**Kick-off: rotating carousel stand for seven pipettes**

Technicians in shared laboratories leave manual pipettes lying on the bench, where wet tips drain back into the handle. We need a bench carousel that keeps seven of them upright and brings any one to the front. Plan on 5,000 a year.

What it holds: manual pipettes up to 130 g. The handle is 20 to 22 mm wide below a shoulder 30 to 34 mm wide. Up to 220 mm of the pipette lies below the shoulder and up to 40 mm above it.

Targets:
- Loaded or empty, it goes under a shelf 370 mm above the bench and stays within a 200 mm circle.
- It weighs at most 1.2 kg empty.
- It turns without a stop. In any loading, 0.5 N at the rim starts it.
- A pipette comes out only after a lift of at least 4 mm, so a knock doesn't throw it off.
- At least 25 mm stays free under the stored pipettes, for wiping.
- It stays upright on a 10 degree slope with any mix of places filled.
- One hand carries it from the top, fully loaded. The grip takes a 60 N upward jerk.
- Somebody leaning on one place with 40 N, while steadying the stand with the other hand, breaks nothing.
- The turning part comes off for washing without tools.
- It is wiped with water, 70% ethanol and dilute bleach, at 4 to 40 °C. No autoclave.

We are a labware maker with our own assembly benches and a small machine shop. Our suppliers cover plastics moulding and forming, castings, pressings, sheet and plate work, turned parts, rubber, springs, plating, painting and catalogue hardware.

The designer's answer:

**Where seven pipettes hang**

The pipettes set the height. With 220 mm below the shoulder, 25 mm free and a base about 25 mm high, the shoulders must rest at least 270 mm above the bench. I put them near 280 mm. The plungers then end about 320 mm up, so a carrying handle must have its grip there or higher, and still pass under 370 mm.

Each pipette enters a radial slot from outside and hangs by its shoulder on the two arms beside it. Closed holes would hold it as safely, but the whole 220 mm would have to be lifted out under a shelf. The slot is 23 mm wide, 0.5 mm a side more than the widest handle. It narrows inward from 50 mm radius to a round end of 8 mm radius, so handles stop with their axes at least 43 mm out. Neighbouring axes are then 2 × 43.4 × sin 25.7° = 37.6 mm apart, and 34 mm shoulders clear each other. A lip 5.5 mm high at the end of each arm blocks the way out until the pipette is lifted. The head is 150 mm across.

**What turns, and what stands still**

I could turn the whole column in a bearing in the base. That puts the bearing where drips collect, and the handle would turn with the load. I fix the column and turn only the head on top of it. A knob above the head keeps it on, serves as the handle and unscrews by hand for washing.

The head turns on a steel journal, with a PTFE washer under its hub. Fully loaded, the washer carries 7 × 1.28 N plus 0.7 N for the head, about 9.7 N. At a friction of 0.1 and a mean radius of 5.5 mm that is 5 N mm. Three pipettes on one side are worse. At 60 mm radius, as far out as the lips let them go, they tilt the hub with about 170 N mm. Over a 30.5 mm bore this is 5.6 N at each end, and with plastic on steel at 0.25 the total comes to about 14 N mm, or 0.2 N at the rim.

A moulded bore needs draft. On a straight 7.6 mm journal the bore would have 0.7 mm of play at its lower end. I taper the journal by the same 0.5 degrees, which keeps the play near 0.2 mm all the way.

A tight knob must not clamp the head. Its brass insert stops on the end of the journal and leaves 0.5 mm between hub and knob.

**Metal from knob to ballast**

The light way to build the column is a plastic tube clamped by a long bolt. A hard grip of 2 N m on an M6 thread gives about 2 / (0.2 × 0.006) = 1.7 kN. On the tube's top section, 19 mm outside and 14.3 inside, that is 14 MPa for years. Polypropylene creeps under it and the joint goes slack.

So one 14 mm bar of 316 stainless runs from the ballast to the knob, and the plastic column only slides over it. A countersunk M6 screw, tightened to 6 N m with thread locker, clamps ballast and disc to the bar, steel on steel. That torque matters, because unscrewing the knob also turns the bar in the loosening direction. The column stops 2.5 mm below the washer's seat. Between 20 and 40 °C it outgrows the steel by about 0.6 mm, and moulded lengths vary as well.

**Keeping it on its feet**

Three feet never rock. Four at the same radius would tip later, but one may hang in the air. The three sit 81 mm from the axis, so the tipping lines pass 40.5 mm from it. The base's tips reach 90 mm.

The worst loading is four neighbours, all pulled outward. I take their mass at shoulder height, which is pessimistic. The empty stand weighs 1.04 kg, with its centre estimated 81 mm up. Together the centre lies 147 mm up and 11 mm off the axis, and the stand tips at atan(29.3 / 147) = 11 degrees. Without its 0.57 kg of ballast and disc it would tip at about 6.

I arch the base between the tips, which lets a cloth reach under it. A flat 8 mm plate in that shell meets the roof 44 mm from the axis, so even a full disc would weigh only 0.38 kg. I bend the plate's three lobes down by 14 degrees instead. They run out to 77 mm, close to the feet's centres, and bring the plate to about 0.49 kg. A 40 mm disc of the same plate fills the crown.

**Making 5,000 a year**

The visible parts are white polypropylene, which stands up to ethanol and dilute bleach. At this volume they are injection moulded.

- The stand is base and column in one, with 2.5 mm walls. It draws along the column, over a long core that is piloted through the top hole.
- The head is cored from below. Fourteen ribs 1.5 mm thick join the arms and slot ends to the bearing sleeve.
- The knob is two mouldings, because one closed piece couldn't be cored. The stem is moulded round its insert, and the fluted cap is ultrasonically welded to it with the seam underneath.
- The base cover is ABS, since the feet's adhesive doesn't hold on polypropylene. It is 2 mm thick.

The spindle is turned from bright bar, with the washer's shoulder and the journal cut in one chucking. Ballast and disc are laser-cut from one 8 mm steel plate and zinc plated. The ballast is bent with an inside radius equal to its thickness.

Screws, washer, insert and self-adhesive feet are bought.

**Order of assembly**

Ballast, disc and spindle are screwed together first. The stand is lowered over the spindle and the whole is inverted. The cover goes in with three thread-forming screws, then the feet. Upright again, it takes the washer, the head and the welded knob.

**Check against the brief**

- Shelf and circle: met. It is 328 mm high under the 370 mm shelf, and the base fits a 180 mm circle, where 200 mm is allowed. If the pipettes lean outward with the arms' 8° slope, their lower ends stay within about 190 mm.
- Mass: met, 1.04 kg of at most 1.2 kg.
- Turning: no stop. The starting force is met on paper at 0.2 N in the worst loading, against 0.5 N; friction is to be tested.
- Lift before release: met, about 5.5 mm for the 4 mm asked.
- Room underneath: met, 33 mm at the innermost position, 8 mm more than needed.
- Slope: met, since by the sum above it tips at 11 degrees, not 10.
- Carrying: the strength is met by calculation. A 60 N jerk puts about 4 MPa on the plastic in the insert's groove, the weakest place, and polypropylene yields at about 30 MPa. Whether fingers find room round the knob between seven tall pipettes is to be tested; if they don't, the knob must rise, for which the shelf leaves 42 mm.
- Leaning hand: to be tested. The journal's root sees 40 × 75 = 3,000 N mm, or 56 MPa. For the head I estimate 21 MPa and 3 mm of sag at 50 N, a quarter more than the brief asks. The cover's tips, which bend between ballast and feet, need the same test.
- Removal without tools: met, ten turns of the knob and a 49 mm lift.
- Wiping and temperature: to be tested. Polypropylene and 316 are chosen for it, but ethanol can craze stressed ABS, so the cover above all needs a soak test.

Some weak spots stay open. Nothing indexes the head, and on a slope above about 5 degrees a one-sided load swings it downhill. A push of 0.41 N m / 0.289 m = 1.4 N at the lips tips the empty stand, though turning needs far less. Pipettes hung outside the lips by their finger hooks, about 85 mm out, bring the tipping angle down to about 9 degrees. Feet and tips 8 mm further out would lift that above 10 and still fit the circle. The buyer must say what push the empty stand has to take, and whether the head may swing; if not, it needs a light detent. The head's ribs reach about 70% of the wall at their roots, which risks faint sink marks; I keep them for the leaning hand.

design.py (build123d, millimetres) builds the pieces and their assembly, and ends with product, the parts list, where each made piece names the folder of its shop programs. Its other words: bodies: what moves as one, the first standing still; joins: how the copies of a body hold; joints: a tree, each at 0 in the pose drawn; after: joints that move first; holds_by: the pair that keeps a setting, or hand, or load; stops: copies that meet at the end of a range; order: each copy with the way it comes from, and how far; show: about six seconds of the product at work; comes_out: pulls right out; carries: the load of its use; yearly: how many are made in a year; spec: the ratings, loads, sizes and flows of such a product.

FILE: design.py
"""Rotating carousel stand for seven pipettes."""
import math

from build123d import *


WALL, DRAFT, CORE_DRAFT, INNER_ROUND, CORE_TIP = 2.5, 1, 0.5, 0.7, 1  # mouldings

# Stand: a conical shell on three lobes, arched between them, and its column
LOBE_ANGLE, LOBES = 65, 3
LOBE_R, TIP_R, WAIST_R = 76, 14, 40
SKIRT_H, BASE_SLOPE, BASE_ROUND = 14, 16, 2
COLUMN_H, COLUMN_D, COLUMN_FOOT_R, COLUMN_BLEND = 254, 19, 15.5, 20
GUIDE_PLAY, GROWTH = 0.3, 2.5  # the column slides on the spindle, and has room to grow under the washer
BOSS_R, BOSS_D, BOSS_Z, PILOT_D, PILOT_DEPTH = 68, 6, 6, 2.3, 8.4  # screw bosses
STAY_R, STAY_L, STAY_T = 27, 9, 1.3  # ribs that hold the ballast down
SKIRT_LAP = 1.2  # what the cover's rebate leaves of the skirt

# Head: a dish with seven arms, slots between them and a lip on each
# A slot takes a pipette's handle up to 22 wide; its shoulder, 30 or wider, rests on two arms behind their lips
ARMS, HEAD_ANGLE = 7, -90
HEAD_R, RIM_Z, RIM_H, DISH = 75, 9, 18.5, 8
LIP_H, LIP_T, LIP_LEAN, LIP_BLEND, LIP_ROUND = 5.5, 2.8, 20, 3, 1.2
SLOT_W, SLOT_KNEE, SLOT_BLEND, SLOT_END, SLOT_END_R = 23, 50, 20, 33, 8
ARM_CORNER, INNER_CORNER, ARM_ROUND = 2, 1.5, 1
HUB_H, HUB_D, HUB_FOOT_R, HUB_BLEND = 30.5, 11.5, 16.5, 12
BORE_D, SLEEVE_D, SLEEVE_H = 7.8, 12.4, 23.5  # bearing sleeve
RIB_T, RIB_L, RIB_Z = 1.5, 50, 0.3  # ribs run from it along each arm and to the end of each slot
END_PLAY = 0.5  # between hub and knob, so that a tight knob leaves the head free

# Knob: a fluted cap on a flared stem
STEM_D, STEM_H, STEM_TAPER, STEM_FLARE_Z = 11, 28, 8.5, 15
CAP_D, CAP_H, CAP_RIM_H, CAP_ROUND = 46, 8, 5.5, 2
FLUTES, FLUTE_D, FLUTE_DEPTH, CAP_ANGLE = 16, 4.8, 1.2, 12
FLANGE_D, FLANGE_T, LEDGE = 40, 3.5, 1  # seam under the cap
WELD_LAP, WELD_L, PILOT_PLAY = 0.4, 1.5, 0.1  # shear joint, a side: a pilot guides the flange onto a step, which melts
MOUTH_H, MOUTH_PLAY = 1, 0.4  # the cap's lead-in clears the flange's gate
FUNNEL_D, FUNNEL_FLOOR_D, FUNNEL_R = 35.5, 12.5, 18  # the hollow in the knob
INSERT_Z = 6  # the insert lies where the stem is wide enough for it

# Spindle: one bar from the ballast to the knob
SPINDLE_D, CHAMFER, EDGE_BREAK = 14, 0.5, 0.2
RUN_PLAY, STUD_D, STUD_L, STUD_PITCH, RELIEF_D, RELIEF_W = 0.2, 6, 10, 1, 4.7, 1.6
TAP_DEPTH, DRILL_DEPTH, DRILL_POINT = 12, 15, 140

# Ballast: a steel plate, its lobes bent down to follow the arches and forked round the cover's screws
PLATE_T, PLATE_WAIST_R, KNEE_R, BEND, BEND_R = 8, 35.5, 32, 14, 8
FORK_L, FORK_W, FORK_HOLLOW, FORK_DEPTH, FORK_PLAY, FORK_ROUND = 42, 21, 1.2, 13.5, 0.6, 2
BOLT_HOLE, COUNTERSINK_D = 6.6, 13.8
DISC_D = 40  # a disc of the same plate fills the crown under the column

# Base cover: it closes the shell and carries the ballast on the feet
COVER_T, COVER_PLAY, ARCH_H = 2, 0.2, 10.5
SCREW_HOLE, POCKET_D, TOWER_D, SCREW_SEAT = 3.2, 6.4, 9.4, 4.4
FOOT_R, FOOT_SEAT_D, FOOT_SEAT = 81, 12.4, 0.5

# Standard parts
# The screws' recesses and the feet's adhesive are left off
THRUST_WASHER = (8.4, 16, 1.6)  # bore, outside, thickness
INSERT_D, INSERT_L, INSERT_DEPTH, GROOVE_D, GROOVE_W, KNURLS, KNURL_D = 8.7, 13, 10.5, 7.4, 2, 18, 0.8
BOLT_D, BOLT_PITCH, BOLT_L, BOLT_HEAD_D = 6, 1, 25, 13.4
SCREW_D, SCREW_L, SCREW_HEAD_D, SCREW_HEAD_H = 2.9, 9.5, 5.5, 2.4
FOOT_D, FOOT_H = 12, 3.5

SOLE_Z = FOOT_H - FOOT_SEAT
BALLAST_Z = ARCH_H + COVER_T
DISC_Z = BALLAST_Z + PLATE_T
SPINDLE_Z = DISC_Z + PLATE_T
SPINDLE_L = COLUMN_H + GROWTH - SPINDLE_Z  # to the face under the thrust washer
GUIDE_D = SPINDLE_D + GUIDE_PLAY
JOURNAL_L = THRUST_WASHER[2] + HUB_H + END_PLAY
JOURNAL_D = BORE_D - RUN_PLAY
JOURNAL_ROOT_D = JOURNAL_D + 2 * JOURNAL_L * math.tan(math.radians(CORE_DRAFT))  # it follows the hub's draft
SHOULDER = SPINDLE_L + JOURNAL_L + INSERT_Z
KNEE_W = 2 * (PLATE_WAIST_R - KNEE_R / 2) / math.sin(math.radians(180 / LOBES))
BOLT_SINK = (COUNTERSINK_D - BOLT_HEAD_D) / 2
UP = (Align.CENTER, Align.CENTER, Align.MIN)
DOWN = (Align.CENTER, Align.CENTER, Align.MAX)


def tan(degrees):
    return math.tan(math.radians(degrees))


def nearest(sketch, point):
    return sketch.vertices().sort_by_distance(point)[0]


def base_top(r, under=0):
    """Height of the base's cone at radius r, or of a cone that lies so far under it."""
    return SKIRT_H + (LOBE_R - r) * tan(BASE_SLOPE) - under * math.hypot(1, tan(BASE_SLOPE))


def head_underside(r):
    """Height of the arms' lower edges at radius r."""
    return RIM_Z - (HEAD_R - r) * tan(DISH)


def lobed_plan(lobe_r, tip_r, waist_r):
    """Three round tips, joined by hollow arcs that touch them."""
    side_r = (lobe_r**2 - lobe_r * waist_r + waist_r**2 - tip_r**2) / (lobe_r + 2 * tip_r - 2 * waist_r)
    tip, half = Vector(lobe_r, 0), 180 / LOBES
    left = tip + (Vector(waist_r + side_r, 0).rotate(Axis.Z, half) - tip).normalized() * tip_r
    right = Vector(left.X, -left.Y)
    points = [right, Vector(lobe_r + tip_r, 0), left, Vector(waist_r, 0).rotate(Axis.Z, half), right.rotate(Axis.Z, 2 * half)]
    with BuildSketch() as plan:
        with BuildLine():
            for k in range(LOBES):
                lobe = [p.rotate(Axis.Z, 2 * half * k) for p in points]
                ThreePointArc(*lobe[:3])
                ThreePointArc(*lobe[2:])
        make_face()
    return plan.sketch


def stand_body(inset):
    """Base and column as a solid, inset from their outer faces."""
    rim, foot_r = LOBE_R + 2 * TIP_R, COLUMN_FOOT_R - inset
    foot = (foot_r, base_top(foot_r, inset))
    with BuildPart() as body:
        with BuildSketch(Plane.XZ) as profile:
            Polygon((0, 0), (rim, 0), (rim, base_top(rim, inset)), foot, (COLUMN_D / 2 - inset, COLUMN_H), (0, COLUMN_H), align=None)
            fillet(nearest(profile, foot), COLUMN_BLEND + inset)
        revolve(axis=Axis.Z)
        extrude(lobed_plan(LOBE_R, TIP_R - inset, WAIST_R - inset), COLUMN_H, taper=DRAFT, mode=Mode.INTERSECT)
        shoulder = [e for e in body.edges() if e.geom_type == GeomType.BSPLINE and e.bounding_box().min.Z > 1]
        fillet(shoulder, INNER_ROUND if inset else BASE_ROUND)
    return body.part


def under_cover(level):
    """All that lies under the base cover, or under a face so far above its underside: a flat middle, and three slopes down to flat tips."""
    knee = KNEE_R + (BEND_R - COVER_T + level) * tan(BEND / 2)
    with BuildPart() as arch:
        for z, r in ((level, knee + ARCH_H / tan(BEND)), (level + ARCH_H, knee)):
            with BuildSketch(Plane.XY.offset(z)):
                RegularPolygon(r, LOBES, major_radius=False, rotation=180 / LOBES)
        loft()
        fillet(arch.edges().group_by(Axis.Z)[-1], BEND_R - COVER_T + level)
        with Locations((0, 0, level)):
            Cylinder(3 * LOBE_R, SKIRT_H, align=DOWN)
    return arch.part


def cover_outline(inset):
    """The skirt's outline, inset, as a drafted solid that reaches up to the cover's inner face."""
    with BuildPart() as outline:
        extrude(lobed_plan(LOBE_R, TIP_R - inset, WAIST_R - inset), SKIRT_H, taper=DRAFT)
        add(under_cover(COVER_T), mode=Mode.INTERSECT)
    return outline.part


def make_stand():
    with BuildPart() as room:  # open below, with three bosses, three ribs and the spindle's guide
        add(stand_body(WALL))
        Cone(GUIDE_D / 2 + COLUMN_H * tan(CORE_DRAFT), GUIDE_D / 2, COLUMN_H, align=UP)
        with BuildSketch(Plane.XY.offset(BOSS_Z)):
            with PolarLocations(BOSS_R, LOBES):
                Circle(BOSS_D / 2)
        extrude(amount=SKIRT_H, taper=-CORE_DRAFT, mode=Mode.SUBTRACT)
        with BuildSketch(Plane.XY.offset(DISC_Z)):
            with PolarLocations(STAY_R, LOBES):
                Rectangle(STAY_L, STAY_T)
        extrude(amount=SKIRT_H, taper=-CORE_DRAFT, mode=Mode.SUBTRACT)
    with BuildPart() as stand:
        add(stand_body(0))
        Cone(LOBE_R, 0, LOBE_R * tan(BASE_SLOPE), align=UP, mode=Mode.SUBTRACT)  # the arches
        add(room.part, mode=Mode.SUBTRACT)
        add(cover_outline(SKIRT_LAP), mode=Mode.SUBTRACT)
        with BuildSketch(Plane.XY.offset(BOSS_Z)):
            with PolarLocations(BOSS_R, LOBES):
                Circle(PILOT_D / 2)
        extrude(amount=PILOT_DEPTH, taper=CORE_DRAFT, mode=Mode.SUBTRACT)
    return stand.part


def make_base_cover():
    with BuildPart() as cover:
        add(cover_outline(SKIRT_LAP + COVER_PLAY))
        with Locations((0, 0, BOSS_Z)), PolarLocations(BOSS_R, LOBES):
            Cone(TOWER_D / 2 + BOSS_Z * tan(DRAFT), TOWER_D / 2, BOSS_Z, align=DOWN)
        add(under_cover(0), mode=Mode.SUBTRACT)
        with PolarLocations(BOSS_R, LOBES):
            Cone(POCKET_D / 2 + SCREW_SEAT * tan(DRAFT), POCKET_D / 2, SCREW_SEAT, align=UP, mode=Mode.SUBTRACT)
            Hole(SCREW_HOLE / 2)
        with PolarLocations(FOOT_R, LOBES):
            Cylinder(FOOT_SEAT_D / 2, FOOT_SEAT, align=UP, mode=Mode.SUBTRACT)
    return cover.part


def head_plan(inset):
    """The seven arms from above; a slot widens from its round end to the knee, and runs on parallel."""
    run, side, end_r = SLOT_KNEE - SLOT_END, SLOT_W / 2 + inset, SLOT_END_R + inset
    spread = math.atan2(SLOT_W / 2, run) - math.asin(SLOT_END_R / math.hypot(SLOT_W / 2, run))
    x, y = SLOT_END - end_r * math.sin(spread), end_r * math.cos(spread)
    with BuildSketch() as slot:
        with BuildLine():
            FilletPolyline((x, y), (x + (side - y) / math.tan(spread), side), (HEAD_R, side), radius=SLOT_BLEND + inset)
            mirror(about=Plane.XZ)
            ThreePointArc((x, y), (SLOT_END - end_r, 0), (x, -y))
            Line((HEAD_R, side), (HEAD_R, -side))
        make_face()
    with BuildSketch() as plan:
        Circle(HEAD_R - inset)
        with PolarLocations(0, ARMS, 180 / ARMS):
            add(slot.sketch, mode=Mode.SUBTRACT)
        fillet(plan.vertices().sort_by_distance((0, 0, 0))[-2 * ARMS:], INNER_CORNER if inset else ARM_CORNER)
    return plan.sketch


def arm_edges(builder):
    """The upper edges of the arms' drafted walls."""
    walls = [f for f in builder.faces() if abs(f.normal_at().Z - math.sin(math.radians(DRAFT))) < 0.001]
    edges = [e for wall in walls for e in wall.edges()]
    return [e for e in edges if edges.count(e) == 1 and e.center().Z > RIM_Z + 1]


def make_head():
    low, out = head_underside(0), HEAD_R + 1
    lip = Vector(HEAD_R - LIP_T, RIM_Z + RIM_H)
    root = lip - (LIP_H * tan(LIP_LEAN), LIP_H)
    foot = Vector(HUB_FOOT_R, root.Y - (root.X - HUB_FOOT_R) * tan(DISH))
    with BuildPart() as room:  # cored from below, round a ribbed sleeve
        under_foot, under_root = foot - (0.6 * WALL, WALL), root - (0, WALL)
        sleeve_top = Vector(SLEEVE_D / 2 + SLEEVE_H * tan(CORE_DRAFT), SLEEVE_H)
        with BuildSketch(Plane.XZ) as profile:
            Polygon((0, low), (out, low), (out, root.Y + WALL / 2), under_root, under_foot,
                    sleeve_top + (CORE_TIP, 0), sleeve_top, (SLEEVE_D / 2, 0), (0, 0), align=None)
            fillet(nearest(profile, under_foot), HUB_BLEND + WALL)
            fillet(nearest(profile, under_root), LIP_BLEND + WALL)
        revolve(axis=Axis.Z)
        extrude(Pos(Z=low) * head_plan(WALL), HUB_H - low, taper=DRAFT, mode=Mode.INTERSECT)
        fillet(arm_edges(room), INNER_ROUND)
        with BuildSketch(Plane.XY.offset(RIB_Z)):
            with PolarLocations(BORE_D / 2, 2 * ARMS):
                Rectangle(RIB_L, RIB_T, align=(Align.MIN, Align.CENTER))
        extrude(amount=SLEEVE_H, taper=-CORE_DRAFT, mode=Mode.SUBTRACT)
    with BuildPart() as head:
        with BuildSketch(Plane.XZ) as profile:
            Polygon((0, low), (out, head_underside(out)), (out, lip.Y), lip, root, foot, (HUB_D / 2, HUB_H), (0, HUB_H), align=None)
            fillet(nearest(profile, foot), HUB_BLEND)
            fillet(nearest(profile, root), LIP_BLEND)
            fillet(nearest(profile, lip), LIP_ROUND)
            fillet(nearest(profile, (HUB_D / 2, HUB_H)), ARM_ROUND)
        revolve(axis=Axis.Z)
        extrude(Pos(Z=low) * head_plan(0), HUB_H - low, taper=DRAFT, mode=Mode.INTERSECT)
        fillet(arm_edges(head), ARM_ROUND)
        add(room.part, mode=Mode.SUBTRACT)
        Cone(BORE_D / 2 + HUB_H * tan(CORE_DRAFT), BORE_D / 2, HUB_H, align=UP, mode=Mode.SUBTRACT)
    return head.part


def make_knob_stem():
    flare = (STEM_D / 2 + STEM_FLARE_Z * tan(STEM_TAPER), STEM_FLARE_Z)
    floor_z, top = INSERT_Z + INSERT_L, STEM_H + FLANGE_T
    with BuildPart() as stem:
        with BuildSketch(Plane.XZ) as profile:
            with BuildLine():
                outside = Polyline((FUNNEL_FLOOR_D / 2, floor_z), (0, floor_z), (0, INSERT_Z), (BORE_D / 2, INSERT_Z),
                                   (BORE_D / 2 + INSERT_Z * tan(CORE_DRAFT), 0), (STEM_D / 2, 0), flare)
                TangentArc(flare, (FLANGE_D / 2 - LEDGE, STEM_H), tangent=outside % 1)
                flange = Polyline((FLANGE_D / 2 - LEDGE, STEM_H), (FLANGE_D / 2, STEM_H), (FLANGE_D / 2 - FLANGE_T * tan(CORE_DRAFT), top),
                                  (FUNNEL_D / 2, top), (FUNNEL_D / 2 - LEDGE / 2, STEM_H + WALL))
                RadiusArc(flange @ 1, outside @ 0, -FUNNEL_R)
            make_face()
            fillet(nearest(profile, outside @ 0), INNER_ROUND)
        revolve(axis=Axis.Z)
        with Locations((0, 0, INSERT_Z)):
            add(insert_body(), mode=Mode.SUBTRACT)
    return stem.part


def make_knob_cap():
    edge = (CAP_D / 2 - CAP_RIM_H * tan(DRAFT), CAP_RIM_H)
    pilot_r, weld_r, step_z = FLANGE_D / 2 + PILOT_PLAY, FLANGE_D / 2 - WELD_LAP, FLANGE_T - WELD_L
    with BuildPart() as cap:
        with BuildSketch(Plane.XZ) as profile:
            with BuildLine():
                TangentArc((0, CAP_H), edge, tangent=(1, 0))
                rim = Polyline(edge, (CAP_D / 2, 0), (FLANGE_D / 2 + MOUTH_PLAY, 0), (pilot_r, MOUTH_H), (pilot_r, step_z),
                               (weld_r, step_z + WELD_LAP), (weld_r, FLANGE_T), (FLANGE_D / 2 - LEDGE, FLANGE_T))
                TangentArc((0, CAP_H - WALL), rim @ 1, tangent=(1, 0))
                Line((0, CAP_H - WALL), (0, CAP_H))
            make_face()
            fillet(nearest(profile, edge), CAP_ROUND)
        revolve(axis=Axis.Z)
        with BuildSketch():
            with PolarLocations(CAP_D / 2 + FLUTE_D / 2 - FLUTE_DEPTH, FLUTES, 180 / FLUTES):
                Circle(FLUTE_D / 2)
        extrude(amount=CAP_H, taper=-DRAFT, mode=Mode.SUBTRACT)
    return cap.part


def make_spindle():
    tap_drill, tip = BOLT_D - BOLT_PITCH, SHOULDER + STUD_L
    with BuildPart() as spindle:
        Cylinder(SPINDLE_D / 2, SPINDLE_L, align=UP)
        with Locations((0, 0, SPINDLE_L)):
            Cone(JOURNAL_ROOT_D / 2, JOURNAL_D / 2, JOURNAL_L, align=UP)
        Cylinder(JOURNAL_D / 2, SHOULDER, align=UP)
        rims = spindle.edges().filter_by(GeomType.CIRCLE).group_by(Axis.Z)
        chamfer([*rims[0], rims[1].sort_by(SortBy.RADIUS)[-1], *rims[-1]], EDGE_BREAK)
        Cylinder(RELIEF_D / 2, tip, align=UP)
        with Locations((0, 0, tip)):
            Cylinder(STUD_D / 2, STUD_L - RELIEF_W, align=DOWN)
        chamfer(spindle.edges().sort_by(Axis.Z)[-1], CHAMFER)
        with BuildSketch(Plane.XZ):  # tapped M6
            Polygon((0, 0), (BOLT_D / 2, 0), (BOLT_D / 2, TAP_DEPTH), (tap_drill / 2, TAP_DEPTH),
                    (tap_drill / 2, DRILL_DEPTH), (0, DRILL_DEPTH + tap_drill / 2 / tan(DRILL_POINT / 2)), align=None)
        revolve(axis=Axis.Z, mode=Mode.SUBTRACT)
    return spindle.part


def ballast_middle():
    """The flat hexagon between the three bends."""
    with BuildSketch() as middle:
        RegularPolygon(KNEE_R, LOBES, major_radius=False, rotation=180 / LOBES)
        RegularPolygon(PLATE_WAIST_R, LOBES, major_radius=False, mode=Mode.INTERSECT)
    return middle.sketch


def ballast_fork():
    """One lobe, along x from the end of its bend."""
    with BuildSketch() as fork:
        with BuildLine():
            side = SagittaArc((0, KNEE_W / 2), (FORK_L, FORK_W / 2), -FORK_HOLLOW)
            Line((0, 0), side @ 0)
            Line((FORK_L, 0), side @ 1)
            mirror(about=Plane.XZ)
        make_face()
        with Locations((FORK_L, 0)):
            SlotOverall(2 * FORK_DEPTH, TOWER_D + FORK_PLAY, mode=Mode.SUBTRACT)
        fillet(fork.vertices().group_by(Axis.X)[-1], FORK_ROUND)
    return fork.sketch


def make_ballast():
    knee = Axis((KNEE_R, 0, -BEND_R), (0, 1, 0))
    with BuildPart() as lobe:
        with BuildSketch(Plane.YZ.offset(KNEE_R)):
            Rectangle(KNEE_W, PLATE_T, align=(Align.CENTER, Align.MIN))
        revolve(axis=knee, revolution_arc=BEND)
        extrude((Pos(KNEE_R) * ballast_fork()).rotate(knee, BEND), PLATE_T, dir=Vector(0, 0, 1).rotate(Axis.Y, BEND))
    with BuildPart() as ballast:
        extrude(ballast_middle(), PLATE_T)
        with PolarLocations(0, LOBES):
            add(lobe.part)
        with Locations(Rot(180, 0, 0)):
            CounterSinkHole(BOLT_HOLE / 2, COUNTERSINK_D / 2, counter_sink_angle=90)
    return ballast.part


def make_ballast_disc():
    return make_ring(BOLT_HOLE, DISC_D, PLATE_T)


def make_ring(bore, outside, thickness):
    with BuildPart() as ring:
        Cylinder(outside / 2, thickness, align=UP)
        Hole(bore / 2)
    return ring.part


def insert_body():
    """Two knurled bands take the torque, and the groove between them the pull."""
    band = (INSERT_L - GROOVE_W) / 2
    with BuildPart() as body:
        with BuildSketch(Plane.XY, Plane.XY.offset(band + GROOVE_W)):
            Circle(INSERT_D / 2)
            with PolarLocations(INSERT_D / 2, KNURLS):
                RegularPolygon(KNURL_D / 2, 4, mode=Mode.SUBTRACT)
        extrude(amount=band)
        Cylinder(GROOVE_D / 2, INSERT_L, align=UP)
    return body.part


def make_insert():
    with BuildPart() as insert:
        add(insert_body())
        Cylinder(STUD_D / 2, INSERT_DEPTH, align=UP, mode=Mode.SUBTRACT)
    return insert.part


def make_bolt():
    with BuildPart() as bolt:
        Cylinder(BOLT_D / 2, BOLT_L, align=DOWN)
        chamfer(bolt.edges().sort_by(Axis.Z)[0], CHAMFER)
        Cone(0, BOLT_HEAD_D / 2, BOLT_HEAD_D / 2, align=DOWN)
    return bolt.part


def make_screw():
    with BuildPart() as screw:
        Cylinder(SCREW_HEAD_D / 2, SCREW_HEAD_H, align=UP)
        fillet(screw.edges().sort_by(Axis.Z)[-1], SCREW_HEAD_H / 2)
        Cylinder(SCREW_D / 2, SCREW_L, align=DOWN)
        chamfer(screw.edges().sort_by(Axis.Z)[0], 0.4 * SCREW_D)
    return screw.part


def make_foot():
    with BuildPart() as foot:
        Cone(FOOT_D / 2 - 0.8, FOOT_D / 2, FOOT_H, align=DOWN)
        fillet(foot.edges().sort_by(Axis.Z)[0], 1.1)
    return foot.part


SPINDLE_FOOT = SOLE_Z + SPINDLE_Z
HEAD_Z = SPINDLE_FOOT + SPINDLE_L + THRUST_WASHER[2]
KNOB_Z = HEAD_Z + HUB_H + END_PLAY

if __name__ == "__main__":
    base = Location((0, 0, SOLE_Z), (0, 0, LOBE_ANGLE))
    screw, foot = make_screw(), make_foot()
    assembly = Compound(children=[
        base * make_stand(),  # Stand-1
        base * Pos(Z=BALLAST_Z) * make_ballast(),  # Ballast-1
        base * Pos(Z=DISC_Z) * make_ballast_disc(),  # Ballast disc-1
        Pos(Z=SPINDLE_FOOT) * make_spindle(),  # Spindle-1
        base * Location((0, 0, BALLAST_Z + BOLT_SINK), (180, 0, 0)) * make_bolt(),  # Spindle screw-1
        base * make_base_cover(),  # Base cover-1
        *[base * p * Location((0, 0, SCREW_SEAT), (180, 0, 0)) * screw for p in PolarLocations(BOSS_R, LOBES)],  # Ballast screw
        *[base * p * Pos(Z=FOOT_SEAT) * foot for p in PolarLocations(FOOT_R, LOBES)],  # Foot
        Pos(Z=SPINDLE_FOOT + SPINDLE_L) * make_ring(*THRUST_WASHER),  # Thrust washer-1
        Location((0, 0, HEAD_Z), (0, 0, HEAD_ANGLE)) * make_head(),  # Head-1
        Pos(Z=KNOB_Z + INSERT_Z) * make_insert(),  # Knob insert-1
        Pos(Z=KNOB_Z) * make_knob_stem(),  # Knob stem-1
        Location((0, 0, KNOB_Z + STEM_H), (0, 0, CAP_ANGLE)) * make_knob_cap(),  # Knob cap-1
    ])

WHITE = {"material": "PP", "finish": "white plastic"}
PLATED = {"material": "mild steel S235", "finish": "zinc steel"}
STAINLESS = {"material": "stainless steel 316", "finish": "stainless steel"}
TURNS, LIFT = round(STUD_L / STUD_PITCH) * 360, math.ceil(JOURNAL_L + INSERT_Z + STUD_L)
LIP_Z = HEAD_Z + RIM_Z + RIM_H
FEET, SCREWS = ([f"{name}-{k + 1}" for k in range(LOBES)] for name in ("Foot", "Ballast screw"))
ABOVE, BELOW = [0, 0, 1], [0, 0, -1]
ARM_SIDE = list(Vector(HEAD_R - 2 * LIP_T, SLOT_W / 2, LIP_Z - RIM_H / 2).rotate(Axis.Z, HEAD_ANGLE - 180 / ARMS))
SEAT = list(Vector(SLOT_KNEE, 0, LIP_Z - LIP_H - (HEAD_R - SLOT_KNEE) * tan(DISH)).rotate(Axis.Z, HEAD_ANGLE + 180 / ARMS))
IN_SLOT = {"mate": "pipette with a shouldered handle", "at": SEAT, "by": ["weight of the pipette"], "source": "worked"}
ON_HUB = {"joint": "lift", "grip": "Head-1", "at": ARM_SIDE, "hold": "Stand-1", "by": [["Head-1", "Spindle-1"]], "source": "worked"}
ON_KNOB = {"joint": "knob", "grip": "Knob cap-1", "at": [CAP_D / 2, 0, KNOB_Z + STEM_H + 2], "hold": "Stand-1", "source": "worked",
           "by": [["Knob insert-1", "Spindle-1"], "preload on the shoulder, set by hand"]}

product = {
    "name": "Rotating carousel stand for seven pipettes",
    "yearly": 5000,
    "pieces": {
        "Stand": {"folder": "stand", **WHITE},
        "Base cover": {"folder": "base_cover", "material": "ABS", "finish": "white plastic"},  # the feet's adhesive holds on ABS
        "Head": {"folder": "head", **WHITE},
        "Knob stem": {"folder": "knob_stem", **WHITE},
        "Knob cap": {"folder": "knob_cap", **WHITE},
        "Spindle": {"folder": "spindle", **STAINLESS, "threads": [
            {"male": True, "d": STUD_D, "pitch": STUD_PITCH, "from": [0, 0, SHOULDER + STUD_L], "to": [0, 0, SHOULDER + RELIEF_W]},
            {"male": False, "d": BOLT_D, "pitch": BOLT_PITCH, "from": [0, 0, 0], "to": [0, 0, TAP_DEPTH]}]},
        "Ballast": {"folder": "ballast", **PLATED},
        "Ballast disc": {"folder": "ballast_disc", **PLATED},
        "Spindle screw": {"bought": f"ISO10642 M{BOLT_D}x{BOLT_L}", **STAINLESS},
        "Ballast screw": {"bought": f"TAPPING {SCREW_D}x{SCREW_L}", **STAINLESS},
        "Knob insert": {"bought": f"moulded-in threaded insert M{STUD_D}, closed end, knurled and grooved, {INSERT_D} x {INSERT_L}", "material": "brass", "finish": "brass", "grams": 3.5,
                        "threads": [{"male": False, "d": STUD_D, "pitch": STUD_PITCH, "from": [0, 0, 0], "to": [0, 0, INSERT_DEPTH]}]},
        "Thrust washer": {"bought": "ptfe washer M8, 8.4 x 16 x 1.6", "material": "ptfe", "finish": "white plastic", "grams": 0.5},
        "Foot": {"bought": "self-adhesive rubber foot 12 x 3.5, 2 kg", "material": "polyurethane", "finish": "black rubber", "grams": 0.4},
    },
    "bodies": {"frame": ["Stand-1"], "washer": ["Thrust washer-1"], "head": ["Head-1"], "knob": ["Knob stem-1", "Knob cap-1", "Knob insert-1"]},
    "joins": [
        ["Knob stem-1", "Knob insert-1", "overmould"],
        ["Knob cap-1", "Knob stem-1", "weld"],  # ultrasonic
        ["Spindle screw-1", "Spindle-1", "glue"],  # thread locker; tightened to 6 N m, steel on steel
        *[[foot, "Base cover-1", "glue"] for foot in FEET],  # self-adhesive
    ],
    "joints": [
        {"name": "carousel", "type": "hinge", "on": "frame", "moves": "washer", "at": [0, 0, HEAD_Z], "axis": ABOVE},  # the head turns on the spindle with its washer
        {"name": "lift", "type": "slide", "on": "washer", "moves": "head", "at": [0, 0, HEAD_Z], "axis": ABOVE, "range": [0, LIFT], "after": {"knob": TURNS}, "comes_out": True, "holds_by": "hand"},
        {"name": "knob", "type": "screw", "on": "frame", "moves": "knob", "at": [0, 0, KNOB_Z], "axis": ABOVE, "pitch": STUD_PITCH, "range": [0, TURNS], "comes_out": True},
    ],
    "stops": [{"joint": "knob", "at": 0, "between": ["Knob insert-1", "Spindle-1"]},
              {"joint": "lift", "at": 0, "between": ["Head-1", "Thrust washer-1"]}],
    "order": [
        {"put": ["Ballast-1"]},
        *[{"put": [name], "from": ABOVE, "travel": 20} for name in ("Ballast disc-1", "Spindle-1")],
        {"put": ["Spindle screw-1"], "from": BELOW, "travel": 40},
        {"put": ["Stand-1"], "from": ABOVE, "travel": KNOB_Z + STEM_H},
        {"put": ["Base cover-1"], "from": BELOW, "travel": 20},
        {"put": SCREWS, "from": BELOW, "travel": 20},
        {"put": FEET, "from": BELOW, "travel": 10},
        *[{"put": [name], "from": ABOVE, "travel": LIFT + 5} for name in ("Thrust washer-1", "Head-1")],
        {"group": "knob", "steps": [{"put": ["Knob insert-1"]}, {"put": ["Knob stem-1"], "from": ABOVE, "travel": 25}, {"put": ["Knob cap-1"], "from": ABOVE, "travel": 10}]},
        {"put": ["@knob"], "from": ABOVE, "travel": 20},
    ],
    "show": [{"move": {"carousel": 360 / ARMS}, "seconds": 1.2}, {"move": {"carousel": 720 / ARMS}, "seconds": 1.2}, {"move": {"carousel": 360}, "seconds": 3.6}],
    "carries": [{"on": ["Head-1"], "newtons": 9}],  # seven pipettes of 130 g
    "spec": {
        "size": [None, None, 328],
        "grams": 1040,
        "mates": [],  # pipette handles follow no standard
        "wetted": [],
        "meets": ["water", "ethanol", "bleach"],
        "range_c": [4, 40],
        "loads": [{"on": "Knob cap-1", "newtons": 75, "way": ABOVE, "at": [0, 0, KNOB_Z + STEM_H]},  # a jerk on the handle
                  {"joint": "knob", "newton_metres": 2},  # a hand's full grip
                  {"on": "Head-1", "newtons": 50, "way": BELOW, "at": [0, LIP_T - HEAD_R, LIP_Z]}],  # a hand leans on an arm, the other holds the column
        "acts": [
            {"act": "lower pipette into a slot", **IN_SLOT, "curve": [[0, -1.3], [10, -1.3]]},
            {"act": "turn carousel to the next place", "joint": "carousel", "from": 0, "to": 360 / ARMS, "grip": "Head-1", "at": ARM_SIDE, "source": "worked",
             "by": [["Thrust washer-1", "Spindle-1"], ["Head-1", "Spindle-1"], "weight of seven pipettes"], "curve": [[0, 7], [3, 5], [360 / ARMS, 5]]},
            {"act": "lift pipette over the lips", **IN_SLOT, "curve": [[0, 1.3], [10, 1.3]]},
            {"act": "unscrew knob", **ON_KNOB, "from": 0, "to": TURNS, "curve": [[0, 200], [10, 2], [TURNS, 1]]},
            {"act": "lift head off", **ON_HUB, "from": 0, "to": LIFT, "curve": [[0, 0.7], [LIFT, 0.7]]},
            {"act": "put head on", **ON_HUB, "from": LIFT, "to": 0, "curve": [[LIFT, -0.7], [0, -0.7]]},
            {"act": "tighten knob", **ON_KNOB, "from": TURNS, "to": 0, "curve": [[TURNS, 1], [10, 2], [0, 300]]},
        ],
    },
}
